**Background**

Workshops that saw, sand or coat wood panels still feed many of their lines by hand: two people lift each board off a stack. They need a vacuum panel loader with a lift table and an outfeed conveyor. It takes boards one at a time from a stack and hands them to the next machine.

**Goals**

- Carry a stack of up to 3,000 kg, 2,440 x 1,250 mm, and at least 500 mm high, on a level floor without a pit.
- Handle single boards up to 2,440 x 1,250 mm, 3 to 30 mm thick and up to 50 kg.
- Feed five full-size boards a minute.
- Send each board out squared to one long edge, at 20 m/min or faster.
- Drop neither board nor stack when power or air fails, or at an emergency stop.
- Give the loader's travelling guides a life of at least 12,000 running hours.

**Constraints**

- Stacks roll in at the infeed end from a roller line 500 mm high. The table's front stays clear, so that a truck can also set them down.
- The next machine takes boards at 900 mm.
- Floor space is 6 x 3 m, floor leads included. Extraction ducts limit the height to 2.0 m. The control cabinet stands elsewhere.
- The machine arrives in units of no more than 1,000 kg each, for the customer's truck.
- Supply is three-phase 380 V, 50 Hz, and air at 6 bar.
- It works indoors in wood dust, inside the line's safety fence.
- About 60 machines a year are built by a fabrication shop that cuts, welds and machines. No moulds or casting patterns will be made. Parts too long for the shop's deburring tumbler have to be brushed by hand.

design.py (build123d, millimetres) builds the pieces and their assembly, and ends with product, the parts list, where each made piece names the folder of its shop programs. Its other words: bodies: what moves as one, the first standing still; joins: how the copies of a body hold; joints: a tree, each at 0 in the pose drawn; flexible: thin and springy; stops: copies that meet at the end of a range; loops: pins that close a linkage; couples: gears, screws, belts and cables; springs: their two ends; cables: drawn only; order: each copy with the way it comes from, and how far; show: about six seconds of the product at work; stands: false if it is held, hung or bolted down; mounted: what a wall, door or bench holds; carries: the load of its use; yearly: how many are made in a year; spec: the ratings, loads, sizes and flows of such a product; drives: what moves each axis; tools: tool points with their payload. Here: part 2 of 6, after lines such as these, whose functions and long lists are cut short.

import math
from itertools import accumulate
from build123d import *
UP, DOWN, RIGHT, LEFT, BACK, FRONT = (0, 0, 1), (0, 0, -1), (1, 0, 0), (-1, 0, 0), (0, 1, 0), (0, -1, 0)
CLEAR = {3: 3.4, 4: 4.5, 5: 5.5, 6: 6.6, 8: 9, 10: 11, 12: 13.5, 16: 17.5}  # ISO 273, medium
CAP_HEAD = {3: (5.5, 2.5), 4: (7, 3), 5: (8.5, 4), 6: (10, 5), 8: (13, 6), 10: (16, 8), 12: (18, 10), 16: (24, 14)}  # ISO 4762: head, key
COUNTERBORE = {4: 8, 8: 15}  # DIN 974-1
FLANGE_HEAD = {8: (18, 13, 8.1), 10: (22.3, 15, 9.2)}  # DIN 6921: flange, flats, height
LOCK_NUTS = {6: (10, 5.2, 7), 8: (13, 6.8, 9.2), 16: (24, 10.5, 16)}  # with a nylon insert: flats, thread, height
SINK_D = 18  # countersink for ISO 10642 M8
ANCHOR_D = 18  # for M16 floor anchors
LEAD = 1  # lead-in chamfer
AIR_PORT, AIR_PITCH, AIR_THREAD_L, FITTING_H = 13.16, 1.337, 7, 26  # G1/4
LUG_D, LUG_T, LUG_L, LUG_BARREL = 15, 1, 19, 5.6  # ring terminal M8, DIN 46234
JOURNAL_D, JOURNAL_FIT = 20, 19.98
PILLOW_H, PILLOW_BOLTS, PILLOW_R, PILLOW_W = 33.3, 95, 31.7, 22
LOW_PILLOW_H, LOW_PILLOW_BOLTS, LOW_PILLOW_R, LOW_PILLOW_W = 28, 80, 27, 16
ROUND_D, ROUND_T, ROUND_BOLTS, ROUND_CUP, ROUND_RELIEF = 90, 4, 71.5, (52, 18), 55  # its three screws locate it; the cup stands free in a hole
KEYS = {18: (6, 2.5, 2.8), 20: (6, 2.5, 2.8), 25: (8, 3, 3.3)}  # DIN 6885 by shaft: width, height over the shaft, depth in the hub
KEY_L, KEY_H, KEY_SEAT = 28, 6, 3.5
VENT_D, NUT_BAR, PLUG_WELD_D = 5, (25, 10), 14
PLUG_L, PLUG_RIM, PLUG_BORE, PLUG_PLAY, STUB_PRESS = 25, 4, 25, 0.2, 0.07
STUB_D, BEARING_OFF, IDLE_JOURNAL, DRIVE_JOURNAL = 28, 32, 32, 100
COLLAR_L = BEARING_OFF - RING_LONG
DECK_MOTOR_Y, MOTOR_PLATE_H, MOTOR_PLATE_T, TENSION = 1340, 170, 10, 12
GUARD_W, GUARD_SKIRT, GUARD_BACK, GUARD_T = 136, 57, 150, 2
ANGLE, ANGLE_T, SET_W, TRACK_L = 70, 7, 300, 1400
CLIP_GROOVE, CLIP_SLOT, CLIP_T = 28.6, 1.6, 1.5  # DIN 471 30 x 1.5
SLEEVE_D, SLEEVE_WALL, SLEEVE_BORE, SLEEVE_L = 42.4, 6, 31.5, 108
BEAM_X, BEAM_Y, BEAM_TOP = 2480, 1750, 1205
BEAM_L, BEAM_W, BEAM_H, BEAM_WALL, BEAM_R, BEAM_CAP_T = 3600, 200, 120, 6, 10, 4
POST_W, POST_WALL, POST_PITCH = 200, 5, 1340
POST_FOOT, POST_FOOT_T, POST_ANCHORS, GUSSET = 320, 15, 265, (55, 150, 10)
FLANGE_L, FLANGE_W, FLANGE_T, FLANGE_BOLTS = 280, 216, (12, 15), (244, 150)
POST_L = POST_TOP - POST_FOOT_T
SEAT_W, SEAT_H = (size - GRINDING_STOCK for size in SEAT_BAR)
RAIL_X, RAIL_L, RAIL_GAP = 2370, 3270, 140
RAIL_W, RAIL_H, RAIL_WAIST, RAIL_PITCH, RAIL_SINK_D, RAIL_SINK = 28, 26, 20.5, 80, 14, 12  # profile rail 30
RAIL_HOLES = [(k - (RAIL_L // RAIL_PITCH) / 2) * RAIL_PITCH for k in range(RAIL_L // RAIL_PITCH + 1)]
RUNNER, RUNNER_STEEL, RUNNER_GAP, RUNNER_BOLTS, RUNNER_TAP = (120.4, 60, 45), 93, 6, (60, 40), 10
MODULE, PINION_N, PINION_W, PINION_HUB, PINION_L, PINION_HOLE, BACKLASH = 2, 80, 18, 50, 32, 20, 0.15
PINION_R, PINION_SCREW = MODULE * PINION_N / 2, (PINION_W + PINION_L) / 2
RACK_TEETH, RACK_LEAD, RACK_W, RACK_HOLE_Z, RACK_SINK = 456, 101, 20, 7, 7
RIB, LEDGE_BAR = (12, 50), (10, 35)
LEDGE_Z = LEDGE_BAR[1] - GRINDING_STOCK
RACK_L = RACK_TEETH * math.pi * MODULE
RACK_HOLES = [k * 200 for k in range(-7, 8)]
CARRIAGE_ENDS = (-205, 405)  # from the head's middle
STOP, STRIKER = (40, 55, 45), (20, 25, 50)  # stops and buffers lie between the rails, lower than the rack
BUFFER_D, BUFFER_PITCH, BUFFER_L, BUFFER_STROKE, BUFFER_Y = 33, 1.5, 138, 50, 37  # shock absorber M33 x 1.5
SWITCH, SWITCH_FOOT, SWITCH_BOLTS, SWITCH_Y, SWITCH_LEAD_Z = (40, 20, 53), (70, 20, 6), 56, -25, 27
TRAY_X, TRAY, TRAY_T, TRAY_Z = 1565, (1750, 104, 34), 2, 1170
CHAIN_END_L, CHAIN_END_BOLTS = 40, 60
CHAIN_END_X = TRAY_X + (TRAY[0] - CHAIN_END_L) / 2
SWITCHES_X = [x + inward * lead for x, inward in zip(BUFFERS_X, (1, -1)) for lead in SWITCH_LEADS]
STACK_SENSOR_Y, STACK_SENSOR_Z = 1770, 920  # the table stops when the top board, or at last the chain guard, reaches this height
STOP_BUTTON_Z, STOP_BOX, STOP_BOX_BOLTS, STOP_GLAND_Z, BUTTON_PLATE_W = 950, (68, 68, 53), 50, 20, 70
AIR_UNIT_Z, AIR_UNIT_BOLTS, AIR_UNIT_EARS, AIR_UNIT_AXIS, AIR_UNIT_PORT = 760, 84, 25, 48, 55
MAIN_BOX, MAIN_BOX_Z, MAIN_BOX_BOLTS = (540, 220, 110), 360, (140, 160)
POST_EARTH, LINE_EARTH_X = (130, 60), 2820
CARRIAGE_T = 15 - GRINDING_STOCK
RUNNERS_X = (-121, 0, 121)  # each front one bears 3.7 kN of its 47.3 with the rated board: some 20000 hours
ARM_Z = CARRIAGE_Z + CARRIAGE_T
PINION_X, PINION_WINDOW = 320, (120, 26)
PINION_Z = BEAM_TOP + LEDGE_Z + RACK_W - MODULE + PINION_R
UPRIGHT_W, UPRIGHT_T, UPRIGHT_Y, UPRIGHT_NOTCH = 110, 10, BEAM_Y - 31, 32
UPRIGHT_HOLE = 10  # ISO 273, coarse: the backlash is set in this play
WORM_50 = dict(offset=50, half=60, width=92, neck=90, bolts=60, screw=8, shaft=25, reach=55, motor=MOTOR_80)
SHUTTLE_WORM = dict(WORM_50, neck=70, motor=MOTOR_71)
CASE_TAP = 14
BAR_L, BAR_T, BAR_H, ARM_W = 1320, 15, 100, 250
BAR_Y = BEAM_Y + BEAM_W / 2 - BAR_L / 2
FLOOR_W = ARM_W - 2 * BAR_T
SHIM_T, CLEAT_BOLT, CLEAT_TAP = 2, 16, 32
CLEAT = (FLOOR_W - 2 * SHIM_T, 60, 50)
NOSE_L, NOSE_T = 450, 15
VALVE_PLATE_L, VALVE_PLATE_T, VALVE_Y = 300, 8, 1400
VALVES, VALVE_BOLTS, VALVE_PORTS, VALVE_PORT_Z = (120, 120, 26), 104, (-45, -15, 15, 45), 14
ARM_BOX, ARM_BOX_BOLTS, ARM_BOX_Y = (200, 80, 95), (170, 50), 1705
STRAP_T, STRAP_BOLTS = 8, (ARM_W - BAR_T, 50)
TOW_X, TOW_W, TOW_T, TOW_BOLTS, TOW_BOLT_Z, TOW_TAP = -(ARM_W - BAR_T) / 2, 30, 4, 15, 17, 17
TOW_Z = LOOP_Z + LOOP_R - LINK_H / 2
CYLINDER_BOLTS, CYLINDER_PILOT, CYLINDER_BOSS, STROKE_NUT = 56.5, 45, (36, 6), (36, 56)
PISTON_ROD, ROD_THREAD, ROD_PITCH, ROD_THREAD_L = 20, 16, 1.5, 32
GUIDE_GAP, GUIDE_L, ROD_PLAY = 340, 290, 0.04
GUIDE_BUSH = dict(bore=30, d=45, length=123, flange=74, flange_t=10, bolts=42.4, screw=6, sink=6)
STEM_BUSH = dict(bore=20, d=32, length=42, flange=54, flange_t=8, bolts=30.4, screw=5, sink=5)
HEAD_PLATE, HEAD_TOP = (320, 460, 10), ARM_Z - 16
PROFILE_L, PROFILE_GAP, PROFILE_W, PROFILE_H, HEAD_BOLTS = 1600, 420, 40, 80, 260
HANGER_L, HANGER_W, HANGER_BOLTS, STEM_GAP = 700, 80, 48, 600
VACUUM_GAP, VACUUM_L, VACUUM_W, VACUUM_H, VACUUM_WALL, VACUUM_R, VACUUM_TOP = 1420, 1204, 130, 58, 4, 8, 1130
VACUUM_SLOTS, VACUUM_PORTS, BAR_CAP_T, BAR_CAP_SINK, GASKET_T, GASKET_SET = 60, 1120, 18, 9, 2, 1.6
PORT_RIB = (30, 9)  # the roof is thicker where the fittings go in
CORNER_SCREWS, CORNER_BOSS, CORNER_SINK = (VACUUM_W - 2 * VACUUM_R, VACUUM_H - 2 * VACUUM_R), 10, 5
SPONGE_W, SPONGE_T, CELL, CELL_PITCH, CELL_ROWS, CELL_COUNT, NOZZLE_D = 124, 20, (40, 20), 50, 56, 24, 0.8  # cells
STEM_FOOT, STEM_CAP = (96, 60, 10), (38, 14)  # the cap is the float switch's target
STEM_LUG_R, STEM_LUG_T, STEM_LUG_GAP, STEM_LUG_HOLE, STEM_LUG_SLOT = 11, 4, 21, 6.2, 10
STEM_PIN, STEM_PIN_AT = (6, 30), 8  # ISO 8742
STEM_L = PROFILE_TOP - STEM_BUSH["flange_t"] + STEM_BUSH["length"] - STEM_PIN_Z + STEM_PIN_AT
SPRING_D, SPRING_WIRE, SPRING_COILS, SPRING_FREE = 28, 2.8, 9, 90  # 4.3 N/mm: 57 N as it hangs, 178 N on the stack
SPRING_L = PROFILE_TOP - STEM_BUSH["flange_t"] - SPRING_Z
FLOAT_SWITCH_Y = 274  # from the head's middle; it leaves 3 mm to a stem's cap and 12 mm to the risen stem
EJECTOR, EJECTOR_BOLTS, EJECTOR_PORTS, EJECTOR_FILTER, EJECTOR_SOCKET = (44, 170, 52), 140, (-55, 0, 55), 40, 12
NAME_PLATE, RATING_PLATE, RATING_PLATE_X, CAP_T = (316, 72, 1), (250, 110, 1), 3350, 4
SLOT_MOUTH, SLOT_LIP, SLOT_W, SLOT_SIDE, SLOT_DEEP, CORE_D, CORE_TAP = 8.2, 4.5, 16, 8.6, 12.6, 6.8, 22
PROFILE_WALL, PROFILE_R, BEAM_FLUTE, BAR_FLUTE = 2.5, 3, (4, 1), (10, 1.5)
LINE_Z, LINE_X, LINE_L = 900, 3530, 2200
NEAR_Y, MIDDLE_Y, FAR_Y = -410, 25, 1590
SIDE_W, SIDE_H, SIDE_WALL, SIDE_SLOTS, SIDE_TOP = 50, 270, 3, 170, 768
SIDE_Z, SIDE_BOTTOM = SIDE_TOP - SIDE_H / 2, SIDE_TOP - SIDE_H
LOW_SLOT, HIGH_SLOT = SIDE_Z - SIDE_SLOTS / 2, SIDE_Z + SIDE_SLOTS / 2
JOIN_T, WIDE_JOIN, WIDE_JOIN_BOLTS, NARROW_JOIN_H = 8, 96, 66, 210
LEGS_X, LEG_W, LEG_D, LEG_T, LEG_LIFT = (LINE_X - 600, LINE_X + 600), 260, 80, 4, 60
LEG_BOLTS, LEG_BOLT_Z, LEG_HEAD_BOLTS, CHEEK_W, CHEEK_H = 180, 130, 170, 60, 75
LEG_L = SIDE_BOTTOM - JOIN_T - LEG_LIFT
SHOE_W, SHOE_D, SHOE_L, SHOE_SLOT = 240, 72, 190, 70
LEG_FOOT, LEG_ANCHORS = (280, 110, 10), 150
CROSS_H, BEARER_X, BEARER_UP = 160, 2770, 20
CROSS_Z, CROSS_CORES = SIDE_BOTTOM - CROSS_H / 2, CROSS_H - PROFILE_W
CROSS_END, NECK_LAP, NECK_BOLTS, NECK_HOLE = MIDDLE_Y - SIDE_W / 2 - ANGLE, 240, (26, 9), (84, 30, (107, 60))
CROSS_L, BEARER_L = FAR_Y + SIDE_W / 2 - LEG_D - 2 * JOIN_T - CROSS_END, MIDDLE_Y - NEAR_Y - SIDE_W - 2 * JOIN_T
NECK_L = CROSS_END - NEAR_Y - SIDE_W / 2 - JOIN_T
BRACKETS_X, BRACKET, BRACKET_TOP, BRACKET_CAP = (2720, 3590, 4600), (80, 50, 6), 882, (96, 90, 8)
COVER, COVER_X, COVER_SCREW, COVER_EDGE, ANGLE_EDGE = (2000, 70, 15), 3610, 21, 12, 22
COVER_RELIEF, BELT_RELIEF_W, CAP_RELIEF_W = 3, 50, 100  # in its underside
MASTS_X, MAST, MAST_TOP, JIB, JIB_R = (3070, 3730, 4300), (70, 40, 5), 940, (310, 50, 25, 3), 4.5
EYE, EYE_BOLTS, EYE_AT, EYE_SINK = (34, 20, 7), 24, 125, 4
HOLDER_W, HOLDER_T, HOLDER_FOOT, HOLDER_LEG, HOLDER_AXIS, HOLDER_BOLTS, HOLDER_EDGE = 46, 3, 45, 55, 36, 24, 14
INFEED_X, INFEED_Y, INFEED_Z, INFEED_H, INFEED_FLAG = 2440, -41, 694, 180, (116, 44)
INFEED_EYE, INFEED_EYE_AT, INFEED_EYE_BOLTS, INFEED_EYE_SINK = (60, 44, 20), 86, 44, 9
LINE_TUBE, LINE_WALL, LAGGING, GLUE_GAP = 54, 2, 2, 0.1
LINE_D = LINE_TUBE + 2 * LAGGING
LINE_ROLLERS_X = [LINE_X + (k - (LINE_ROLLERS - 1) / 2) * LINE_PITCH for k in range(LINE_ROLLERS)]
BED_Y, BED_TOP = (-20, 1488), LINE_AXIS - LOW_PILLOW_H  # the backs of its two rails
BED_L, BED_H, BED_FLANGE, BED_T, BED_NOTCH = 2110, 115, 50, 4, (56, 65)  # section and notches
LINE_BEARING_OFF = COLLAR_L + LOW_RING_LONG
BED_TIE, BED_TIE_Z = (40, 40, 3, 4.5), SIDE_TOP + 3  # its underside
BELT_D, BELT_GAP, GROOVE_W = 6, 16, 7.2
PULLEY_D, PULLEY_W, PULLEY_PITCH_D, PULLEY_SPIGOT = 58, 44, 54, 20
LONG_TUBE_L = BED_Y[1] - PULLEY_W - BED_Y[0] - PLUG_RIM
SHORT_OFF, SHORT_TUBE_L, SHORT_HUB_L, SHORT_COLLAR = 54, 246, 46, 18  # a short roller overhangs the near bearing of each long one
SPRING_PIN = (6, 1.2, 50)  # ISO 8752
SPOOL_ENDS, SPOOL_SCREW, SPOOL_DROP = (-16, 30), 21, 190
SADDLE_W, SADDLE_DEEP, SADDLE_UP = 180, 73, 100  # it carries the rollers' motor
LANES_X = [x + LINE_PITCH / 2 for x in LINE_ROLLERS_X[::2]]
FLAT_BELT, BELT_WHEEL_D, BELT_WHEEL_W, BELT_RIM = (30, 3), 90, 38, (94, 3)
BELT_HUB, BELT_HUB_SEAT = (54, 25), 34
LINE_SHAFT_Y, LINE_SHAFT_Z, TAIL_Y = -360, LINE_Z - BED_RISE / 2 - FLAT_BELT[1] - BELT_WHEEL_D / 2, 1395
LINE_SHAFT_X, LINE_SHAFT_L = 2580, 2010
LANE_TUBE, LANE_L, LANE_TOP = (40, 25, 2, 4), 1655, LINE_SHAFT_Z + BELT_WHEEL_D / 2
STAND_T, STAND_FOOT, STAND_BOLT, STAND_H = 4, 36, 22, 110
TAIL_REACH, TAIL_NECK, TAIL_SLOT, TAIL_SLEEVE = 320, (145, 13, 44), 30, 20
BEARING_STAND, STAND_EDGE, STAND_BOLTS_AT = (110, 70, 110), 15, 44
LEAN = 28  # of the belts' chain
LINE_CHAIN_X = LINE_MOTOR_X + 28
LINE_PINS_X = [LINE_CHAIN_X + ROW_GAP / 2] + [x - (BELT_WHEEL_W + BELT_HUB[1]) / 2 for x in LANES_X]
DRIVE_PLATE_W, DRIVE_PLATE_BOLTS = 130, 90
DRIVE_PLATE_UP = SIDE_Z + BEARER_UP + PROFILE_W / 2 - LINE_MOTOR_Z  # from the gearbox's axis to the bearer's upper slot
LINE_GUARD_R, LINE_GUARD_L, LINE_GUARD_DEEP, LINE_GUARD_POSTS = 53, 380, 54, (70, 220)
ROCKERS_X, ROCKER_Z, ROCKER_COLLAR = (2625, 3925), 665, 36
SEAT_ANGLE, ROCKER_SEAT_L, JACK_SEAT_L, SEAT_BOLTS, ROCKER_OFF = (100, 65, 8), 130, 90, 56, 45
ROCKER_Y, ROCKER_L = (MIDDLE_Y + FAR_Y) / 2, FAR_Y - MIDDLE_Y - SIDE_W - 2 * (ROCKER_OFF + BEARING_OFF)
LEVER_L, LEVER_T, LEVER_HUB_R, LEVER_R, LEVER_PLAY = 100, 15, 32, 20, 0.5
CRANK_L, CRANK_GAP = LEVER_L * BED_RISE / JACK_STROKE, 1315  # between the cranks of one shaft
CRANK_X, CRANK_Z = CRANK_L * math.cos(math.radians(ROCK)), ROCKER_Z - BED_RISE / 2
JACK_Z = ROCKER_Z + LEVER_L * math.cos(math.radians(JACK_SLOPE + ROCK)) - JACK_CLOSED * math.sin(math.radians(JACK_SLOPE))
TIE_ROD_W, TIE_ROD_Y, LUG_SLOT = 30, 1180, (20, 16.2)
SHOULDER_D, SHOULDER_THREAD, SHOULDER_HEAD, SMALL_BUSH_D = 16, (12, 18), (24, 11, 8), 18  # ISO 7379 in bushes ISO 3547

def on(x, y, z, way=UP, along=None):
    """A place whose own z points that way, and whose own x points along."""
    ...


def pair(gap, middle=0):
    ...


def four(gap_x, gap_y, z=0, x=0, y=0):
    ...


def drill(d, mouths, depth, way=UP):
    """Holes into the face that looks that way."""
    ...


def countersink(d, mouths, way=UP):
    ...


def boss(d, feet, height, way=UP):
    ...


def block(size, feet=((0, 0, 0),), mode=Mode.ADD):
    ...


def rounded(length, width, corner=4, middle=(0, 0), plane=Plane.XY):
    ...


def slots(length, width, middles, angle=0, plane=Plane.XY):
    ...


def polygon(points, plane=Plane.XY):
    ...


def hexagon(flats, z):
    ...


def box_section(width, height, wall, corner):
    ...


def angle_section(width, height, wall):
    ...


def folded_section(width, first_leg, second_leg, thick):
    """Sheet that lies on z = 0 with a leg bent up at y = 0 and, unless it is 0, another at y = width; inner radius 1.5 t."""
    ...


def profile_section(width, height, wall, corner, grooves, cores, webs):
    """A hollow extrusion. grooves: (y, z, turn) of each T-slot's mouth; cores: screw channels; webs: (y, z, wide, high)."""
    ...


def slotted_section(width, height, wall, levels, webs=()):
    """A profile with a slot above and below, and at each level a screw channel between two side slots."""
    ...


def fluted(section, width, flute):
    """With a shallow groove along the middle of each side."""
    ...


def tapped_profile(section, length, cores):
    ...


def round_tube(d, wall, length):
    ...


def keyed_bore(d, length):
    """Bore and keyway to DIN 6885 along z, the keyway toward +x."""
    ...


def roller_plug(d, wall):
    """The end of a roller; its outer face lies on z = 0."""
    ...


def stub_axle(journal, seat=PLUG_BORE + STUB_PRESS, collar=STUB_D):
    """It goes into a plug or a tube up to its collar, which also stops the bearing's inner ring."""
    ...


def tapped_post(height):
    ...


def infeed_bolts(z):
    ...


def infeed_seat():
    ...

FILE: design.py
def make_infeed_holder():
    """Its sensor looks along the front of the first conveyor roller, and stops the lift if a stack juts in."""
    reach, high = INFEED_FLAG
    with BuildPart() as holder:
        extrude(folded_section(HOLDER_FOOT, INFEED_H, 0, STAND_T), amount=HOLDER_W / 2, both=True)
        block((reach, STAND_T, high), [(reach / 2, STAND_T / 2, INFEED_H - high)])
        drill(CLEAR[6], infeed_bolts(STAND_T), STAND_T)
        drill(4, [(infeed_seat() * Pos(x, 0, 0)).position for x in pair(INFEED_EYE_BOLTS)], STAND_T, BACK)
    return holder.part


# ---------------------------------------------------------------- gantry


def post(rear_holes=(), side_holes=()):
    """x is the height over the floor; the rear face looks to +z, the right one to +y. Holes: (thread, height, across)."""
    with BuildPart() as tube:
        extrude(Pos(POST_FOOT_T, 0, 0) * box_section(POST_W, POST_W, POST_WALL, BEAM_R), amount=POST_L, dir=RIGHT)
        for d, x, y in rear_holes:
            drill(d, [(x, y, POST_W / 2)], POST_WALL)
        for d, x, z in side_holes:
            drill(d, [(x, POST_W / 2, z)], POST_WALL, BACK)
    return tube.part


def make_first_post():
    across = STACK_SENSOR_Y + HOLDER_FOOT - HOLDER_EDGE - BEAM_Y
    return post([(5, STOP_BUTTON_Z + y, y) for y in pair(STOP_BOX_BOLTS)], [(4, x, across) for x in pair(HOLDER_BOLTS, STACK_SENSOR_Z)])


def make_middle_post():
    return post([(5, MAIN_BOX_Z + x, y) for y, x, _ in four(*MAIN_BOX_BOLTS)] + [(5, AIR_UNIT_Z + AIR_UNIT_EARS, y) for y in pair(AIR_UNIT_BOLTS)])


def make_last_post():
    return post()


def make_post_foot():
    with BuildPart() as foot:
        extrude(rounded(POST_FOOT, POST_FOOT, 15), amount=POST_FOOT_T)
        drill(ANCHOR_D, four(POST_ANCHORS, POST_ANCHORS, POST_FOOT_T) + [(0, 0, POST_FOOT_T)], POST_FOOT_T)  # the middle one vents the post
        drill(8, [(*POST_EARTH, POST_FOOT_T)], POST_FOOT_T)
    return foot.part


def make_post_gusset():
    width, height, thick = GUSSET
    with BuildPart() as gusset:
        extrude(polygon([(0, 0), (height, 0), (height, thick), (thick, width), (0, width)]), amount=thick)
    return gusset.part


def beam_flange(hole, thick):
    with BuildPart() as flange:
        extrude(rounded(FLANGE_L, FLANGE_W, 10), amount=thick)
        drill(hole, four(*FLANGE_BOLTS, thick), thick)
    return flange.part


def make_post_flange():
    return beam_flange(CLEAR[12], FLANGE_T[0])


def make_beam_flange():
    return beam_flange(12, FLANGE_T[1])


def make_beam():
    with BuildPart() as beam:
        extrude(box_section(BEAM_W, BEAM_H, BEAM_WALL, BEAM_R), amount=BEAM_L / 2, both=True)
        drill(5, [(u, SWITCH_Y, BEAM_H / 2) for x in SWITCHES_X for u in pair(SWITCH_BOLTS, x - BEAM_X)], BEAM_WALL)
    return beam.part


def make_beam_cap():
    with BuildPart() as cap:
        extrude(rounded(BEAM_W, BEAM_H, BEAM_R), amount=BEAM_CAP_T)
    return cap.part


def make_rail_seat():
    """Top and rear edge of both seats are ground on the welded beam in one clamping; each rail is clamped flush with that edge to be screwed down."""
    with BuildPart() as seat:
        block((RAIL_L, SEAT_W, SEAT_H), [(0, (RAIL_W - SEAT_W) / 2, 0)])
        drill(8, [(x, 0, SEAT_H) for x in RAIL_HOLES], SEAT_H)
    return seat.part


def make_rack_rib():
    width, height = RIB
    with BuildPart() as rib:
        block((round(RACK_L), width, height))
        drill(6, [(x, -width / 2, LEDGE_Z + RACK_HOLE_Z) for x in RACK_HOLES], width, FRONT)
    return rib.part


def make_rack_ledge():
    """The rack lies on it; its top is ground together with the rail seats."""
    with BuildPart() as ledge:
        block((round(RACK_L), LEDGE_BAR[0], LEDGE_Z))
    return ledge.part


def make_end_stop():
    thick, _, height = STOP
    with BuildPart() as stop:
        block(STOP)
        drill(BUFFER_D, [(thick / 2, 0, height / 2)], thick, RIGHT)
    return stop.part


def make_chain_tray():
    length, width, height = TRAY
    with BuildPart() as tray:
        extrude(folded_section(width, height, height, TRAY_T), amount=length / 2, both=True)
        drill(CLEAR[6], [(CHAIN_END_X - TRAY_X, y, TRAY_T) for y in pair(CHAIN_END_BOLTS, width / 2)], TRAY_T)
    return tray.part


# ---------------------------------------------------------------- carriage and arm


def runner_bolts(z):
    """Over one rail: those that pass through a cleat, and those beside the arm."""
    mouths = [mouth for x in RUNNERS_X for mouth in four(*RUNNER_BOLTS, z, x)]
    return [mouth for mouth in mouths if abs(mouth[0]) < ARM_W / 2], [mouth for mouth in mouths if abs(mouth[0]) > ARM_W / 2]


def make_carriage_plate():
    """Its underside is ground after welding."""
    start, end = CARRIAGE_ENDS
    with BuildPart() as plate:
        extrude(rounded(end - start, BEAM_W, 8, ((start + end) / 2, 0)), amount=CARRIAGE_T)
        extrude(rounded(*PINION_WINDOW, middle=(PINION_X, 0)), amount=CARRIAGE_T, mode=Mode.SUBTRACT)
        drill(CLEAR[8], [(x, v, z) for row in runner_bolts(CARRIAGE_T) for x, y, z in row for v in pair(RAIL_GAP, y)], CARRIAGE_T)
    return plate.part


def make_striker():
    """Hangs under each end of the carriage plate, in line with the buffers."""
    with BuildPart() as striker:
        block(STRIKER)
    return striker.part


def make_gearbox_upright():
    below = PINION_Z - ARM_Z
    with BuildPart() as upright:
        extrude(rounded(UPRIGHT_W, 2 * below), amount=UPRIGHT_T)
        extrude(slots(2 * below, UPRIGHT_NOTCH, [(0, below - UPRIGHT_NOTCH / 2)], 90), amount=UPRIGHT_T, mode=Mode.SUBTRACT)
        drill(UPRIGHT_HOLE, four(SHUTTLE_WORM["bolts"], SHUTTLE_WORM["bolts"], UPRIGHT_T), UPRIGHT_T)
    return upright.part


def make_arm_cleat():
    """Lies across the arm over a rail; the runners' screws clamp it down."""
    length, _, height = CLEAT
    with BuildPart() as cleat:
        block(CLEAT)
        drill(CLEAR[8], runner_bolts(height)[0], height)
        for x, way in zip(pair(length), (LEFT, RIGHT)):
            drill(CLEAT_BOLT, [(x, 0, height / 2)], CLEAT_TAP, way)
    return cleat.part


def make_arm_shim():
    """The arm goes over the cleats with room to spare; then shims, picked by thickness, fill the gaps."""
    _, width, height = CLEAT
    with BuildPart() as shim:
        extrude(rounded(width, height), amount=SHIM_T)
        drill(CLEAR[CLEAT_BOLT], [(0, 0, SHIM_T)], SHIM_T)
    return shim.part


def make_arm_bar():
    with BuildPart() as bar:
        block((BAR_L, BAR_T, BAR_H))
        drill(CLEAR[CLEAT_BOLT], [(x, -BAR_T / 2, CLEAT[2] / 2) for x in pair(RAIL_GAP, BEAM_Y - BAR_Y)], BAR_T, FRONT)
        drill(5, [(x, 0, BAR_H) for x in pair(STRAP_BOLTS[1], ARM_BOX_Y - BAR_Y)], CASE_TAP)
        drill(6, [(BAR_L / 2, 0, z) for z in pair(TOW_BOLTS, TOW_BOLT_Z)], TOW_TAP, RIGHT)
    return bar.part


def make_nose_plate():
    seats = [(0, y, 0) for y in pair(GUIDE_GAP)]
    with BuildPart() as plate:
        extrude(rounded(FLOOR_W, NOSE_L), amount=NOSE_T)
        for d, mouths in ((GUIDE_BUSH["d"], seats), (CYLINDER_PILOT, [(0, 0, 0)])):
            drill(d, mouths, NOSE_T, DOWN)
            countersink(d + LEAD, mouths, DOWN)
        drill(CLEAR[8], four(CYLINDER_BOLTS, CYLINDER_BOLTS, NOSE_T), NOSE_T)
        drill(GUIDE_BUSH["screw"], [hole for _, y, _ in seats for hole in four(GUIDE_BUSH["bolts"], GUIDE_BUSH["bolts"], NOSE_T, y=y)], NOSE_T)
    return plate.part


def make_valve_plate():
    with BuildPart() as plate:
        extrude(rounded(FLOOR_W, VALVE_PLATE_L), amount=VALVE_PLATE_T)
        drill(5, [(x, 0, VALVE_PLATE_T) for x in pair(VALVE_BOLTS)], VALVE_PLATE_T)
    return plate.part


def make_box_strap():
    """Bridges the arm's bars under the junction box."""
    with BuildPart() as strap:
        extrude(rounded(ARM_W, ARM_BOX[1]), amount=STRAP_T)
        drill(CLEAR[5], four(*STRAP_BOLTS, STRAP_T), STRAP_T)
        drill(5, four(*ARM_BOX_BOLTS, STRAP_T), STRAP_T)
    return strap.part


def make_tow_bracket():
    leg = TOW_Z - ARM_Z
    with BuildPart() as bracket:
        extrude(folded_section(TRAY[1], leg, 0, TOW_T), amount=TOW_W / 2, both=True)
        drill(CLEAR[6], [(0, 0, z) for z in pair(TOW_BOLTS, leg - TOW_BOLT_Z)], TOW_T, FRONT)
        drill(CLEAR[6], [(0, y, TOW_T) for y in pair(CHAIN_END_BOLTS, TRAY[1] / 2)], TOW_T)
    return bracket.part


def make_pinion():
    pressure = math.radians(20)
    base, root, tip = PINION_R * math.cos(pressure), PINION_R - 1.25 * MODULE, PINION_R + MODULE

    def flank(r, tooth, side):
        roll = math.acos(base / r)
        half = (math.pi * MODULE / 2 - BACKLASH) / (2 * PINION_R) + math.tan(pressure) - pressure - math.tan(roll) + roll
        angle = 2 * math.pi * tooth / PINION_N + side * half
        return r * math.cos(angle), r * math.sin(angle)

    with BuildPart() as pinion:
        with BuildSketch():
            with BuildLine():
                for k in range(PINION_N):
                    ThreePointArc(*[flank(r, k, -1) for r in (root, PINION_R, tip)])
                    Line(flank(tip, k, -1), flank(tip, k, 1))
                    ThreePointArc(*[flank(r, k, 1) for r in (tip, PINION_R, root)])
                    Line(flank(root, k, 1), flank(root, k + 1, -1))
            make_face()
        extrude(amount=PINION_W, dir=UP)
        boss(PINION_HUB, [(0, 0, 0)], PINION_L)
        keyed_bore(SHUTTLE_WORM["shaft"], PINION_L)
        countersink(SHUTTLE_WORM["shaft"] + 2 * LEAD, [(0, 0, 0)], DOWN)
        drill(PINION_HOLE, four(SHUTTLE_WORM["bolts"], SHUTTLE_WORM["bolts"], PINION_W), PINION_W)  # a driver reaches the gearbox's screws through these
        drill(6, [(PINION_HUB / 2, 0, PINION_SCREW)], PINION_HUB / 2, RIGHT)
    return pinion.part


# ---------------------------------------------------------------- head


def make_head_plate():
    length, width, thick = HEAD_PLATE
    with BuildPart() as plate:
        extrude(rounded(length, width), amount=thick)
        drill(CLEAR[ROD_THREAD], [(0, 0, thick)], thick)
        drill(CLEAR[12], [(0, y, thick) for y in pair(GUIDE_GAP)], thick)
        drill(CLEAR[8], four(HEAD_BOLTS, PROFILE_GAP, thick), thick)
    return plate.part


def sliding_rod(d, length, thread, z, way):
    with BuildPart() as rod:
        boss(d - ROD_PLAY, [(0, 0, 0)], length)
        chamfer(rod.edges().filter_by(GeomType.CIRCLE), LEAD)
        drill(thread, [(0, 0, z)], CORE_TAP, way)
    return rod.part


def make_guide_rod():
    return sliding_rod(GUIDE_BUSH["bore"], GUIDE_L, 12, 0, DOWN)


def make_stem():
    d = STEM_BUSH["bore"]
    with BuildPart() as stem:
        add(sliding_rod(d, STEM_L, 8, STEM_L, UP))
        drill(STEM_PIN[0], [(d / 2, 0, STEM_PIN_AT)], d, RIGHT)
    return stem.part


def make_stem_spring():
    with BuildPart() as spring:
        boss(SPRING_D, [(0, 0, 0)], SPRING_L)
        drill(SPRING_D - 2 * SPRING_WIRE, [(0, 0, SPRING_L)], SPRING_L)
    return spring.part


def make_stem_cap():
    d, height = STEM_CAP
    with BuildPart() as cap:
        boss(d, [(0, 0, 0)], height)
        chamfer(cap.edges().group_by(Axis.Z)[-1], 2 * LEAD)
        drill(CLEAR[8], [(0, 0, height)], height)
    return cap.part


def make_stem_foot():
    length, width, thick = STEM_FOOT
    with BuildPart() as foot:
        extrude(rounded(length, width), amount=thick)
        drill(CLEAR[8], [(x, 0, thick) for x in pair(VACUUM_SLOTS)], thick)
    return foot.part


def make_stem_lug():
    """Two stand on a foot; a stem's pin turns in them, so that a board under one end of the bar can't cock the stem in its bush."""
    r = STEM_LUG_R
    with BuildPart() as lug:
        with BuildSketch():
            Circle(r)
            Rectangle(2 * r, r, align=(Align.CENTER, Align.MAX))
        extrude(amount=STEM_LUG_T)
        drill(STEM_LUG_HOLE, [(0, 0, STEM_LUG_T)], STEM_LUG_T)
    return lug.part


def make_slotted_lug():
    """The rear stem's pin also shifts as the bar tilts."""
    with BuildPart() as lug:
        add(make_stem_lug())
        extrude(slots(STEM_LUG_SLOT, STEM_LUG_HOLE, [(0, 0)]), amount=STEM_LUG_T, mode=Mode.SUBTRACT)
    return lug.part


def light_profile(length):
    levels = pair(PROFILE_W)
    return tapped_profile(slotted_section(PROFILE_W, PROFILE_H, PROFILE_WALL, levels), length, [(0, z) for z in levels])


def make_head_profile():
    return light_profile(PROFILE_L)


def profile_cap(width, height, screws):
    with BuildPart() as cap:
        extrude(rounded(width, height, PROFILE_R), amount=CAP_T)
        drill(CLEAR[8], [(0, y, CAP_T) for y in pair(screws)], CAP_T)
    return cap.part


def make_head_profile_cap():
    return profile_cap(PROFILE_W, PROFILE_H, PROFILE_W)


def make_hanger():
    thick, seats = HEAD_PLATE[2], [(0, y, 0) for y in pair(STEM_GAP)]
    with BuildPart() as hanger:
        extrude(rounded(HANGER_W, HANGER_L), amount=thick)
        drill(STEM_BUSH["d"], seats, thick, DOWN)
        countersink(STEM_BUSH["d"] + LEAD, seats, DOWN)
        drill(STEM_BUSH["screw"], [hole for _, y, _ in seats for hole in four(STEM_BUSH["bolts"], STEM_BUSH["bolts"], thick, y=y)], thick)
        drill(CLEAR[8], four(HANGER_BOLTS, PROFILE_GAP, thick), thick)
        drill(CLEAR[5], [(0, y, thick) for y in pair(EJECTOR_BOLTS)], thick)
        drill(4, [(x, FLOAT_SWITCH_Y - HOLDER_FOOT + HOLDER_EDGE, thick) for x in pair(HOLDER_BOLTS)], thick)
    return hanger.part


def cells(z):
    return [((k - (CELL_COUNT - 1) / 2) * CELL_PITCH, y, z) for y in pair(CELL_ROWS) for k in range(CELL_COUNT)]


def make_vacuum_bar():
    """One chamber; a nozzle hole leads to each cell of the sponge, so that uncovered cells leak little."""
    sides = pair(VACUUM_SLOTS)
    cores = [(y, 0) for y in sides]
    webs = [(y, VACUUM_H / 4, VACUUM_WALL, VACUUM_H / 2) for y in sides] + [(0, (VACUUM_H - PORT_RIB[1]) / 2, *PORT_RIB)]
    corners = [corner[:2] for corner in four(*CORNER_SCREWS)]
    webs += [(y, z, CORNER_BOSS, CORNER_BOSS) for y, z in corners]
    section = profile_section(VACUUM_W, VACUUM_H, VACUUM_WALL, VACUUM_R, [(y, VACUUM_H / 2, 0) for y in sides], cores, webs)
    with BuildPart() as bar:
        add(tapped_profile(fluted(section, VACUUM_W, BAR_FLUTE), VACUUM_L, cores))
        for x, way in zip(pair(VACUUM_L), (LEFT, RIGHT)):
            drill(4, [(x, y, z) for y, z in corners], CASE_TAP, way)
        drill(AIR_PORT, [(x, 0, VACUUM_H / 2) for x in pair(VACUUM_PORTS)], PORT_RIB[1])
        drill(NOZZLE_D, cells(-VACUUM_H / 2), VACUUM_WALL, DOWN)
    return bar.part


def make_bar_cap():
    mouths, corners = [(x, 0, BAR_CAP_T) for x in pair(VACUUM_SLOTS)], four(*CORNER_SCREWS, BAR_CAP_T)
    with BuildPart() as cap:
        extrude(rounded(VACUUM_W, VACUUM_H, VACUUM_R), amount=BAR_CAP_T)
        chamfer(cap.edges().group_by(Axis.Z)[-1], 2 * LEAD)
        drill(CLEAR[8], mouths, BAR_CAP_T)
        drill(COUNTERBORE[8], mouths, BAR_CAP_SINK)
        drill(CLEAR[4], corners, BAR_CAP_T)
        drill(COUNTERBORE[4], corners, CORNER_SINK)
    return cap.part


def make_bar_gasket():
    with BuildPart() as gasket:
        extrude(rounded(VACUUM_W, VACUUM_H, VACUUM_R), amount=GASKET_T)
        drill(CLEAR[8], [(x, 0, GASKET_T) for x in pair(VACUUM_SLOTS)], GASKET_T)
        drill(CLEAR[4], four(*CORNER_SCREWS, GASKET_T), GASKET_T)
    return gasket.part


def make_sponge():
    """Soft closed-cell foam: springs and weight seat it with 450 N, some 2 mm deep, and the vacuum squeezes it by about a third."""
    with BuildPart() as sponge:
        extrude(rounded(VACUUM_L, SPONGE_W), amount=SPONGE_T)
        extrude(slots(*CELL, cells(0), 90), amount=SPONGE_T, mode=Mode.SUBTRACT)
    return sponge.part


def blank_sign(length, width, thick):
    with BuildPart() as sign:
        extrude(rounded(length, width), amount=thick)
    return sign.part


def make_name_plate():
    return blank_sign(*NAME_PLATE)


def make_rating_plate():
    return blank_sign(*RATING_PLATE)


# ---------------------------------------------------------------- conveyor


def make_conveyor_beam():
    levels = pair(SIDE_SLOTS)
    section = fluted(slotted_section(SIDE_W, SIDE_H, SIDE_WALL, levels, [0, *levels]), SIDE_W, BEAM_FLUTE)
    return tapped_profile(section, LINE_L, [(0, z) for z in levels])


def make_conveyor_beam_cap():
    return profile_cap(SIDE_W, SIDE_H, SIDE_SLOTS)


def stop_box_screws(z):
    return [(-u, u, z) for u in pair(STOP_BOX_BOLTS)]


def make_button_plate():
    """Carries the stop button at the conveyor's outfeed end."""
    with BuildPart() as plate:
        extrude(rounded(BUTTON_PLATE_W, NARROW_JOIN_H), amount=JOIN_T)
        drill(CLEAR[8], [(0, y, JOIN_T) for y in pair(SIDE_SLOTS)], JOIN_T)
        drill(5, stop_box_screws(JOIN_T), JOIN_T)
    return plate.part


def make_cross_member():
    outer = pair(CROSS_CORES)
    return tapped_profile(slotted_section(PROFILE_W, CROSS_H, PROFILE_WALL, outer + pair(PROFILE_W)), CROSS_L, [(0, z) for z in outer])


def make_bearer():
    return light_profile(BEARER_L)


def end_plate(width, height, slot_screws, core_screws):
    with BuildPart() as plate:
        extrude(rounded(width, height), amount=JOIN_T)
        drill(CLEAR[8], slot_screws + core_screws, JOIN_T, DOWN)
        countersink(SINK_D, core_screws, DOWN)
    return plate.part


def cross_plate_screws():
    return four(WIDE_JOIN_BOLTS, CROSS_CORES), [(0, y, 0) for y in pair(CROSS_CORES)]


def bearer_plate_screws():
    return [(0, y, 0) for y in pair(SIDE_SLOTS)], [(0, y, 0) for y in pair(PROFILE_W, BEARER_UP)]


def make_cross_plate():
    return end_plate(WIDE_JOIN, CROSS_H, *cross_plate_screws())


def make_bearer_plate():
    return end_plate(PROFILE_W, NARROW_JOIN_H, *bearer_plate_screws())


def neck_screws():
    return four(NECK_LAP - PROFILE_W, CROSS_CORES, JOIN_T, NECK_L + NECK_LAP / 2, -CROSS_H / 2)


def make_cross_neck():
    """Carries a cross member on from under the middle beam, up to the near one; y = 0 is the beams' underside."""
    end, root, (length, width, middle) = NECK_L + NECK_LAP, (SIDE_H - CROSS_H) / 2, NECK_HOLE
    corners = [(0, root), (NECK_L, -CROSS_H), (end, -CROSS_H), (end, -LEAD), (NECK_L + ANGLE - LEAD, -LEAD), (0, root + CROSS_H)]
    with BuildPart() as neck:
        extrude(polygon(corners), amount=JOIN_T)
        drill(CLEAR[8], neck_screws(), JOIN_T)
        extrude(slots(length, width, [middle]), amount=JOIN_T, mode=Mode.SUBTRACT)  # cable way
    return neck.part


def neck_plate_screws():
    gap, off = NECK_BOLTS
    return four(gap, SIDE_SLOTS, JOIN_T, off)


def make_neck_plate():
    with BuildPart() as plate:
        extrude(rounded(ANGLE, NARROW_JOIN_H), amount=JOIN_T)
        drill(CLEAR[8], neck_plate_screws(), JOIN_T)
    return plate.part

def make_beam_cleat():
    """Holds the middle beam on a cross member."""
    at = LOW_SLOT - SIDE_BOTTOM
    with BuildPart() as cleat:
        extrude(angle_section(ANGLE, ANGLE, ANGLE_T), amount=PROFILE_W / 2, both=True)
        drill(CLEAR[8], [(0, at, ANGLE_T)], ANGLE_T)
        drill(CLEAR[8], [(0, ANGLE_T, at)], ANGLE_T, BACK)
    return cleat.part


def make_leg():
    with BuildPart() as leg:
        extrude(folded_section(LEG_W, LEG_D, LEG_D, LEG_T), amount=LEG_L, dir=RIGHT)
        drill(CLEAR[10], [(LEG_BOLT_Z - LEG_LIFT, y, LEG_T) for y in pair(LEG_BOLTS, LEG_W / 2)], LEG_T)
    return leg.part


def make_leg_head():
    with BuildPart() as head:
        extrude(rounded(LEG_W, LEG_D, 2.5 * LEG_T, (0, LEG_D / 2)), amount=JOIN_T)
        drill(CLEAR[8], [(x, SIDE_W / 2, JOIN_T) for x in pair(LEG_HEAD_BOLTS)], JOIN_T)
    return head.part


def make_leg_plate():
    """Closes the top of a far leg, and takes the cross member."""
    with BuildPart() as plate:
        extrude(rounded(LEG_W, CROSS_H), amount=JOIN_T)
        drill(8, cross_plate_screws()[0], JOIN_T, DOWN)
    return plate.part


def make_leg_cheek():
    with BuildPart() as cheek:
        extrude(rounded(CHEEK_W, CHEEK_H, middle=(0, CHEEK_H / 2)), amount=JOIN_T)
        drill(CLEAR[8], [(0, (SIDE_H - SIDE_SLOTS) / 2, JOIN_T)], JOIN_T)
    return cheek.part


def make_leg_shoe():
    with BuildPart() as shoe:
        extrude(folded_section(SHOE_W, SHOE_D, SHOE_D, LEG_T), amount=SHOE_L, dir=RIGHT)
        levelling = slots(SHOE_SLOT, CLEAR[10], [(LEG_BOLT_Z - LEG_FOOT[2], y) for y in pair(LEG_BOLTS, SHOE_W / 2)])
        extrude(levelling, amount=LEG_T, mode=Mode.SUBTRACT)
    return shoe.part


def make_leg_foot():
    length, width, thick = LEG_FOOT
    with BuildPart() as foot:
        extrude(rounded(length, width), amount=thick)
        drill(ANCHOR_D, [(x, 10, thick) for x in pair(LEG_ANCHORS)], thick)
    return foot.part


def make_long_roller_tube():
    return round_tube(LINE_TUBE, LINE_WALL, LONG_TUBE_L)


def make_short_roller_tube():
    return round_tube(LINE_TUBE, LINE_WALL, SHORT_TUBE_L)


def make_long_lagging():
    return round_tube(LINE_D + GLUE_GAP, LAGGING, LONG_TUBE_L - 2 * PLUG_RIM)


def make_short_lagging():
    return round_tube(LINE_D + GLUE_GAP, LAGGING, SHORT_TUBE_L - 2 * PLUG_RIM)


def make_line_roller_plug():
    return roller_plug(LINE_TUBE, LINE_WALL)


def make_pinned_stub():
    """Runs on through the near bearing, and carries the short roller."""
    with BuildPart() as stub:
        add(stub_axle(SHORT_OFF + SHORT_HUB_L - COLLAR_L))
        drill(SPRING_PIN[0], [(JOURNAL_D / 2, 0, SHORT_OFF + SHORT_COLLAR / 2)], JOURNAL_D, RIGHT)
    return stub.part


def pinned_hub(collar_d, collar_l, seat_d, length):
    """The collar, with the hole for its spring pin, stands on z = 0."""
    with BuildPart() as hub:
        boss(collar_d, [(0, 0, 0)], collar_l)
        boss(seat_d, [(0, 0, 0)], length)
        drill(JOURNAL_D, [(0, 0, length)], length)
        ends = hub.edges().group_by(Axis.Z)
        chamfer(ends[0] + ends[-1], LEAD)
        drill(SPRING_PIN[0], [(0, collar_d / 2, collar_l / 2)], collar_d, BACK)
    return hub.part


def make_short_roller_hub():
    return pinned_hub(LINE_TUBE, SHORT_COLLAR, LINE_TUBE - 2 * LINE_WALL - PLUG_PLAY, SHORT_HUB_L)


def belt_grooves():
    floor = (PULLEY_PITCH_D - BELT_D) / 2
    revolve(slots(4 * GROOVE_W, GROOVE_W, [(floor + 2 * GROOVE_W, z) for z in pair(BELT_GAP)], plane=Plane.XZ), Axis.Z, mode=Mode.SUBTRACT)


def make_roller_pulley():
    """The far end of a long roller."""
    face, length = [(0, 0, PULLEY_W / 2)], PULLEY_W + PULLEY_SPIGOT
    with BuildPart() as pulley:
        boss(PULLEY_D, face, PULLEY_W, DOWN)
        boss(LINE_TUBE - 2 * LINE_WALL - PLUG_PLAY, face, length, DOWN)
        drill(PLUG_BORE, face, length)
        ends = pulley.edges().group_by(Axis.Z)
        chamfer(ends[0] + ends[-1], LEAD)
        belt_grooves()
    return pulley.part


def make_spool():
    start, end = SPOOL_ENDS
    with BuildPart() as spool:
        boss(PULLEY_D, [(0, 0, start)], end - start)
        drill(WORM_50["shaft"], [(0, 0, end)], end - start)
        chamfer(spool.edges().filter_by(GeomType.CIRCLE), LEAD)
        belt_grooves()
        keyed_bore(WORM_50["shaft"], end)
        drill(6, [(PULLEY_D / 2, 0, SPOOL_SCREW)], PULLEY_D / 2, RIGHT)
    return spool.part


def make_bed_rail():
    """Lies on its back, y running down from the top flange; the cross belts return through its notches."""
    wide, deep = BED_NOTCH
    with BuildPart() as rail:
        extrude(folded_section(BED_H, BED_FLANGE, BED_FLANGE, BED_T), amount=BED_L / 2, both=True)
        for x in LANES_X:
            extrude(rounded(wide, 2 * deep, middle=(x - LINE_X, 0)), amount=BED_FLANGE, mode=Mode.SUBTRACT)
        drill(CLEAR[8], [(u, 0, LINE_BEARING_OFF) for x in LINE_ROLLERS_X for u in pair(LOW_PILLOW_BOLTS, x - LINE_X)], BED_T, FRONT)
    return rail.part


def straight_tube(section, length):
    with BuildPart() as tube:
        extrude(box_section(*section), amount=length / 2, both=True)
    return tube.part


def make_bed_tie():
    with BuildPart() as tie:
        add(straight_tube(BED_TIE, BED_Y[1] - BED_Y[0]))
        drill(VENT_D, [(0, 0, -BED_TIE[1] / 2)], BED_TIE[2], DOWN)
    return tie.part


def make_motor_saddle():
    """x runs down from the gearbox's axis."""
    with BuildPart() as saddle:
        extrude(Pos(-SADDLE_UP, 0, 0) * folded_section(SADDLE_W, SADDLE_DEEP, SADDLE_DEEP, BED_T), amount=SADDLE_UP + WORM_50["half"], dir=RIGHT)
        drill(WORM_50["shaft"] + 10, [(0, SADDLE_W / 2, BED_T)], BED_T)
        drill(CLEAR[8], four(WORM_50["bolts"], WORM_50["bolts"], BED_T, y=SADDLE_W / 2), BED_T)
    return saddle.part


def tongue(length):
    """Round about the origin; its root lies on x = length."""
    with BuildSketch() as outline:
        Circle(LEVER_R)
        Rectangle(length, 2 * LEVER_R, align=(Align.MIN, Align.CENTER))
    return outline.sketch


def bush_seats(mouths):
    drill(SMALL_BUSH_D, mouths, LEVER_T)
    countersink(SMALL_BUSH_D + LEAD, mouths)


def make_bed_lug():
    with BuildPart() as hanger:
        extrude(tongue(BED_TIE_Z - CRANK_Z), amount=LEVER_T)
        bush_seats([(0, 0, LEVER_T)])
    return hanger.part


def make_slotted_bed_lug():
    """Its slot takes up what the two rockers stand too near or too far apart."""
    with BuildPart() as hanger:
        extrude(tongue(BED_TIE_Z - CRANK_Z), amount=LEVER_T)
        extrude(slots(*LUG_SLOT, [(0, 0)], 90), amount=LEVER_T, mode=Mode.SUBTRACT)
    return hanger.part


def make_cylinder_lug():
    with BuildPart() as foot:
        extrude(tongue(JACK_Z - SIDE_BOTTOM - SEAT_ANGLE[2]), amount=LEVER_T)
        drill(SHOULDER_THREAD[0], [(0, 0, LEVER_T)], LEVER_T)
    return foot.part


def rocker_arm(length):
    lean = math.degrees(math.asin((LEVER_HUB_R - LEVER_R) / length))
    root, tip = (Vector(x, 0) + Vector(0, r).rotate(Axis.Z, -lean) for x, r in ((0, LEVER_HUB_R), (length, LEVER_R)))
    with BuildPart() as arm:
        with BuildSketch():
            with BuildLine():
                Line(tip, root)
                ThreePointArc(root, (-LEVER_HUB_R, 0), (root.X, -root.Y))
                Line((root.X, -root.Y), (tip.X, -tip.Y))
                ThreePointArc((tip.X, -tip.Y), (length + LEVER_R, 0), tip)
            make_face()
        extrude(amount=LEVER_T, dir=UP)
        drill(SLEEVE_D + 2 * PLUG_PLAY, [(0, 0, LEVER_T)], LEVER_T)
        drill(SHOULDER_THREAD[0], [(length, 0, LEVER_T)], LEVER_T)
    return arm.part


def make_rocker_crank():
    return rocker_arm(CRANK_L)


def make_rocker_lever():
    return rocker_arm(LEVER_L)


def make_rocker_tube():
    return round_tube(SLEEVE_D, SLEEVE_WALL, ROCKER_L)


def make_rocker_stub():
    return stub_axle(IDLE_JOURNAL, SLEEVE_D - 2 * SLEEVE_WALL - PLUG_PLAY, ROCKER_COLLAR)


def make_tie_rod():
    span = ROCKERS_X[1] - ROCKERS_X[0]
    with BuildPart() as rod:
        block((span + 2 * LEVER_R, TIE_ROD_W, LEVER_T), [(span / 2, 0, 0)])
        bush_seats([(x, 0, LEVER_T) for x in (0, span)])
    return rod.part


def rocker_seat_screws():
    return [(x, ROCKER_Z - PILLOW_H - LOW_SLOT, SEAT_ANGLE[2]) for x in pair(SEAT_BOLTS)]


def make_rocker_bracket():
    """Its long leg hangs on a beam; y runs down from the pillow block's sole."""
    wall = SEAT_ANGLE[2]
    with BuildPart() as bracket:
        extrude(angle_section(*SEAT_ANGLE), amount=ROCKER_SEAT_L / 2, both=True)
        drill(CLEAR[8], rocker_seat_screws(), wall)
        drill(CLEAR[10], [(x, 0, ROCKER_OFF) for x in pair(PILLOW_BOLTS)], wall, FRONT)
    return bracket.part


def jack_seat_screws():
    return four(SEAT_BOLTS, PROFILE_W, y=SEAT_ANGLE[2] + PROFILE_W)


def make_cylinder_bracket():
    """Its short leg hooks over the first cross member."""
    with BuildPart() as bracket:
        extrude(angle_section(*SEAT_ANGLE), amount=JACK_SEAT_L / 2, both=True)
        drill(CLEAR[8], jack_seat_screws(), SEAT_ANGLE[2], DOWN)
    return bracket.part


def make_lane_tube():
    """A cross belt slides on it."""
    return straight_tube(LANE_TUBE, LANE_L)


def make_lane_stand():
    with BuildPart() as stand:
        extrude(folded_section(STAND_FOOT, STAND_H, 0, STAND_T), amount=SIDE_W / 2, both=True)
        drill(CLEAR[8], [(0, STAND_BOLT, STAND_T)], STAND_T)
    return stand.part


def make_tail_stand():
    """Its neck passes through the bed's far rail and under the round belts; the tail wheel is drawn back in its slot to tension the belt."""
    (neck, low, high), heel = TAIL_NECK, SIDE_W / 2
    corners = [(heel, low), (heel, high), (-neck, high), (-neck, STAND_H), (-TAIL_REACH, STAND_H), (-TAIL_REACH, STAND_H - high), (TAIL_Y - FAR_Y, low)]
    with BuildPart() as stand:
        extrude(folded_section(STAND_FOOT, high, 0, STAND_T), amount=heel, both=True)
        extrude(polygon(corners, Plane.XZ), amount=STAND_T, dir=BACK)
        extrude(slots(TAIL_SLOT, CLEAR[10], [(TAIL_Y - FAR_Y, LINE_SHAFT_Z - SIDE_TOP)], plane=Plane.XZ), amount=STAND_T, dir=BACK, mode=Mode.SUBTRACT)
        drill(CLEAR[8], [(0, STAND_BOLT, STAND_T)], STAND_T)
    return stand.part


def rimmed_wheel(bore):
    rim_d, rim_w = BELT_RIM
    with BuildPart() as wheel:
        Cylinder(BELT_WHEEL_D / 2, BELT_WHEEL_W)
        boss(rim_d, [(0, 0, z) for z in pair(BELT_WHEEL_W - rim_w, -rim_w / 2)], rim_w)
        Cylinder(bore / 2, BELT_WHEEL_W, mode=Mode.SUBTRACT)
        ends = wheel.edges().group_by(Axis.Z)
        chamfer(ends[0] + ends[-1], LEAD)
    return wheel.part


def make_belt_wheel():
    return rimmed_wheel(BELT_HUB_SEAT)


def make_belt_wheel_hub():
    return pinned_hub(*BELT_HUB, BELT_HUB_SEAT + STUB_PRESS, BELT_HUB[1] + BELT_WHEEL_W)


def round_bolts(z):
    return [tuple(Vector(0, ROUND_BOLTS / 2, z).rotate(Axis.Z, turn)) for turn in (0, 120, 240)]


def stand_seat():
    """The middle of a flange bearing on its stand."""
    return on(LINE_SHAFT_Y - NEAR_Y, STAND_T + ROUND_T / 2, LINE_SHAFT_Z - SIDE_TOP, BACK)


def stand_screws():
    return [(0, y, STAND_T) for y in pair(HOLDER_BOLTS, STAND_BOLTS_AT)]


def make_bearing_stand():
    """x runs inward from the near beam's top slot."""
    width, foot, height = BEARING_STAND
    with BuildPart() as stand:
        extrude(Pos(-STAND_EDGE, 0, 0) * folded_section(foot, height, 0, STAND_T), amount=width, dir=RIGHT)
        drill(CLEAR[8], stand_screws(), STAND_T)
        for d, mouths in ((ROUND_RELIEF, [(0, 0, -ROUND_T / 2)]), (CLEAR[8], round_bolts(-ROUND_T / 2))):
            drill(d, [(stand_seat() * Pos(*mouth)).position for mouth in mouths], STAND_T, BACK)
    return stand.part


def make_line_shaft():
    with BuildPart() as shaft:
        boss(JOURNAL_D - ROD_PLAY, [(0, 0, 0)], LINE_SHAFT_L)
        drill(SPRING_PIN[0], [(JOURNAL_D / 2, 0, x - LINE_SHAFT_X) for x in LINE_PINS_X], JOURNAL_D, RIGHT)
    return shaft.part


def along_line_chain():
    """Turns the drive plate's x from the gearbox's axis toward the line shaft."""
    return Rot(0, 0, LEAN - 90)


def make_line_guard():
    """It ends under the line shaft, so that the boards pass over it."""
    r = LINE_GUARD_R
    with BuildPart() as guard:
        extrude(folded_section(2 * r, LINE_GUARD_DEEP, LINE_GUARD_DEEP, GUARD_T), amount=LINE_GUARD_L, dir=RIGHT)
        drill(CLEAR[8], [(r + x, r, GUARD_T) for x in LINE_GUARD_POSTS], GUARD_T)
    return guard.part


def make_line_guard_end():
    with BuildPart() as end:
        extrude(rounded(2 * LINE_GUARD_R, LINE_GUARD_DEEP, 2.5 * GUARD_T), amount=GUARD_T)
    return end.part


def make_line_guard_post():
    return tapped_post(LINE_GUARD_DEEP - GUARD_T)


def make_drive_plate():
    below, above = WORM_50["half"], DRIVE_PLATE_UP + PROFILE_W / 2
    middle, along = (LINE_GUARD_L - GUARD_T) / 2 - LINE_GUARD_R, Plane(along_line_chain())
    with BuildPart() as plate:
        extrude(rounded(DRIVE_PLATE_W, below + above, middle=(0, (below - above) / 2)), amount=JOIN_T)
        extrude(rounded(LINE_GUARD_L + GUARD_T, 2 * LINE_GUARD_R, middle=(middle, 0), plane=along), amount=JOIN_T)  # the back of the guard
        drill(WORM_50["shaft"] + 10, [(0, 0, JOIN_T)], JOIN_T)
        drill(CLEAR[8], four(WORM_50["bolts"], WORM_50["bolts"], JOIN_T), JOIN_T)
        tension = slots(CLEAR[8] + TENSION, CLEAR[8], [(x, -DRIVE_PLATE_UP) for x in pair(DRIVE_PLATE_BOLTS)], 90)
        extrude(tension, amount=JOIN_T, mode=Mode.SUBTRACT)
    return plate.part


def make_cover_bracket():
    """x is the height over the beam's middle."""
    flat, rib, wall = BRACKET
    with BuildPart() as bracket:
        extrude(Pos(-SIDE_H / 2, 0, 0) * angle_section(flat, rib, wall), amount=BRACKET_TOP - SIDE_BOTTOM, dir=RIGHT)
        drill(CLEAR[8], [(x, flat - ANGLE_EDGE, wall) for x in pair(SIDE_SLOTS)], wall)
    return bracket.part


def make_bracket_cap():
    length, width, thick = BRACKET_CAP
    with BuildPart() as cap:
        extrude(rounded(length, width, middle=(0, COVER_SCREW + COVER_EDGE - width / 2)), amount=thick)
        drill(8, [(0, COVER_SCREW, thick)], thick)
    return cap.part


def cover_reliefs():
    """Middle and width: over the cross belts and their chain, and where the cover lies on its brackets."""
    belts = [(x - COVER_X, BELT_RELIEF_W) for x in (*LANES_X, LINE_CHAIN_X)]
    return sorted(belts + [(x - BRACKET[0] / 2 - COVER_X, CAP_RELIEF_W) for x in BRACKETS_X])


def make_bearing_cover():
    """Its edge squares the boards; between the cross belts it reaches below their top, so that a thin board can't slip under it."""
    with BuildPart() as cover:
        block(COVER)
        for x, width in cover_reliefs():
            block((width, COVER[1], COVER_RELIEF), [(x, 0, 0)], Mode.SUBTRACT)
        drill(CLEAR[8], [(x - BRACKET[0] / 2 - COVER_X, COVER_EDGE - COVER[1] / 2, COVER[2]) for x in BRACKETS_X], COVER[2])
    return cover.part


def make_sensor_mast():
    """x is the depth under the beam's middle."""
    flat, rib, wall = MAST
    with BuildPart() as mast:
        extrude(Pos(SIDE_H / 2, 0, 0) * angle_section(flat, rib, wall), amount=MAST_TOP - SIDE_BOTTOM, dir=LEFT)
        drill(CLEAR[8], [(x, flat - ANGLE_EDGE, wall) for x in pair(SIDE_SLOTS)], wall)
    return mast.part


def eye_seat():
    """On the outfeed side of a jib; the sensor looks down, and sees a board come up to the bearing cover."""
    return on(EYE_AT, -JIB[1] / 2, 0, FRONT)


def make_sensor_jib():
    length, width, height, wall = JIB
    with BuildPart() as jib:
        extrude(box_section(width, height, wall, JIB_R), amount=length / 2, both=True)
        drill(3, [(eye_seat() * Pos(x, 0, 0)).position for x in pair(EYE_BOLTS)], wall + LEAD, FRONT)
    return jib.part


# ---------------------------------------------------------------- bought parts


def shank(d, length):
    revolve(polygon([(0, 0), (0, -length), (d / 2 - 0.6, -length), (d / 2, 0.6 - length), (d / 2, 0)], Plane.XZ), Axis.Z)


def make_cap_screw(d, length):
    head, key = CAP_HEAD[d]
    with BuildPart() as screw:
        boss(head, [(0, 0, 0)], d)
        chamfer(screw.edges().group_by(Axis.Z)[-1], d / 10)
        shank(d, length)
        extrude(hexagon(key, d), amount=-0.55 * d, mode=Mode.SUBTRACT)
    return screw.part


def make_countersunk_screw():
    with BuildPart() as screw:
        Cone(4, 8.96, 4.96, align=(Align.CENTER, Align.CENTER, Align.MAX))
        shank(8, 25)
        extrude(hexagon(5, 0), amount=-3.5, mode=Mode.SUBTRACT)
    return screw.part


def make_set_screw(d, length):
    with BuildPart() as screw:
        shank(d, length)
        extrude(hexagon(d / 2, 0), amount=-0.4 * d, mode=Mode.SUBTRACT)
    return screw.part


def make_shoulder_screw():
    """Its shoulder seats on z = 0."""
    (head, height, key), length = SHOULDER_HEAD, LEVER_T + 2 * LEVER_PLAY
    with BuildPart() as screw:
        boss(head, [(0, 0, length)], height)
        chamfer(screw.edges().group_by(Axis.Z)[-1], LEAD)
        boss(SHOULDER_D - ROD_PLAY, [(0, 0, 0)], length)
        shank(*SHOULDER_THREAD)
        extrude(hexagon(key, length + height), amount=-height / 2, mode=Mode.SUBTRACT)
    return screw.part


def make_flange_bolt(d, length):
    flange, flats, height = FLANGE_HEAD[d]
    with BuildPart() as bolt:
        boss(flange, [(0, 0, 0)], 2)
        extrude(hexagon(flats, 0), amount=height)
        shank(d, length)
    return bolt.part


def make_flange_nut():
    flange, flats, _ = FLANGE_HEAD[10]
    with BuildPart() as nut:
        boss(flange, [(0, 0, 0)], 2)
        extrude(hexagon(flats, 0), amount=10)
        drill(10, [(0, 0, 10)], 10)
    return nut.part


def make_lock_nut(d):
    flats, thread_l, height = LOCK_NUTS[d]
    with BuildPart() as nut:
        extrude(hexagon(flats, 0), amount=thread_l)
        boss(flats - 1, [(0, 0, 0)], height)
        drill(d, [(0, 0, height)], height)
    return nut.part


def make_washer(bore, d, thick):
    with BuildPart() as washer:
        boss(d, [(0, 0, 0)], thick)
        drill(bore, [(0, 0, thick)], thick)
    return washer.part


def make_earth_lug():
    """The wire leaves along +x."""
    mouth = [(LUG_L, 0, LUG_BARREL / 2 + 0.1)]
    with BuildPart() as lug:
        boss(LUG_D, [(0, 0, 0)], LUG_T)
        block((LUG_L - 5, LUG_BARREL - 1, LUG_T), [((LUG_L - 5) / 2, 0, 0)])
        boss(LUG_BARREL, mouth, 6.2, LEFT)
        drill(LUG_BARREL - 2 * LUG_T, mouth, 6.2, RIGHT)
        drill(8.4, [(0, 0, LUG_T)], LUG_T)
    return lug.part


def make_slot_nut():
    half = [(4.35, -6.4), (6.75, -4), (6.75, 0), (3.9, 0), (3.9, 1.2)]
    with BuildPart() as nut:
        extrude(polygon(half + [(-y, z) for y, z in half[::-1]], Plane.YZ), amount=11, both=True)
        drill(8, [(0, 0, 1.2)], 7.6)
    return nut.part


def make_key():
    with BuildPart() as key:
        extrude(slots(KEY_L, KEYS[JOURNAL_D][0], [(0, 0)]), amount=KEY_H)
    return key.part


def make_spring_pin():
    return round_tube(*SPRING_PIN)


def make_stem_pin():
    d, length = STEM_PIN
    with BuildPart() as pin:
        Cylinder(d / 2, length)
        chamfer(pin.edges().filter_by(GeomType.CIRCLE), LEAD / 2)
    return pin.part


def make_circlip():
    inner = CLIP_GROOVE / 2
    with BuildPart() as ring:
        with BuildSketch():
            with Locations((0, 0.7)):
                Circle(inner + 2.8)
            with Locations((0, -inner)):
                Rectangle(12.2, 9.4)
            Circle(inner, mode=Mode.SUBTRACT)
            Rectangle(4.2, 2 * inner, align=(Align.CENTER, Align.MAX), mode=Mode.SUBTRACT)
            with Locations(*[(x, -inner - 2.5) for x in pair(8.2)]):
                Circle(1, mode=Mode.SUBTRACT)
        extrude(amount=CLIP_T)
    return ring.part
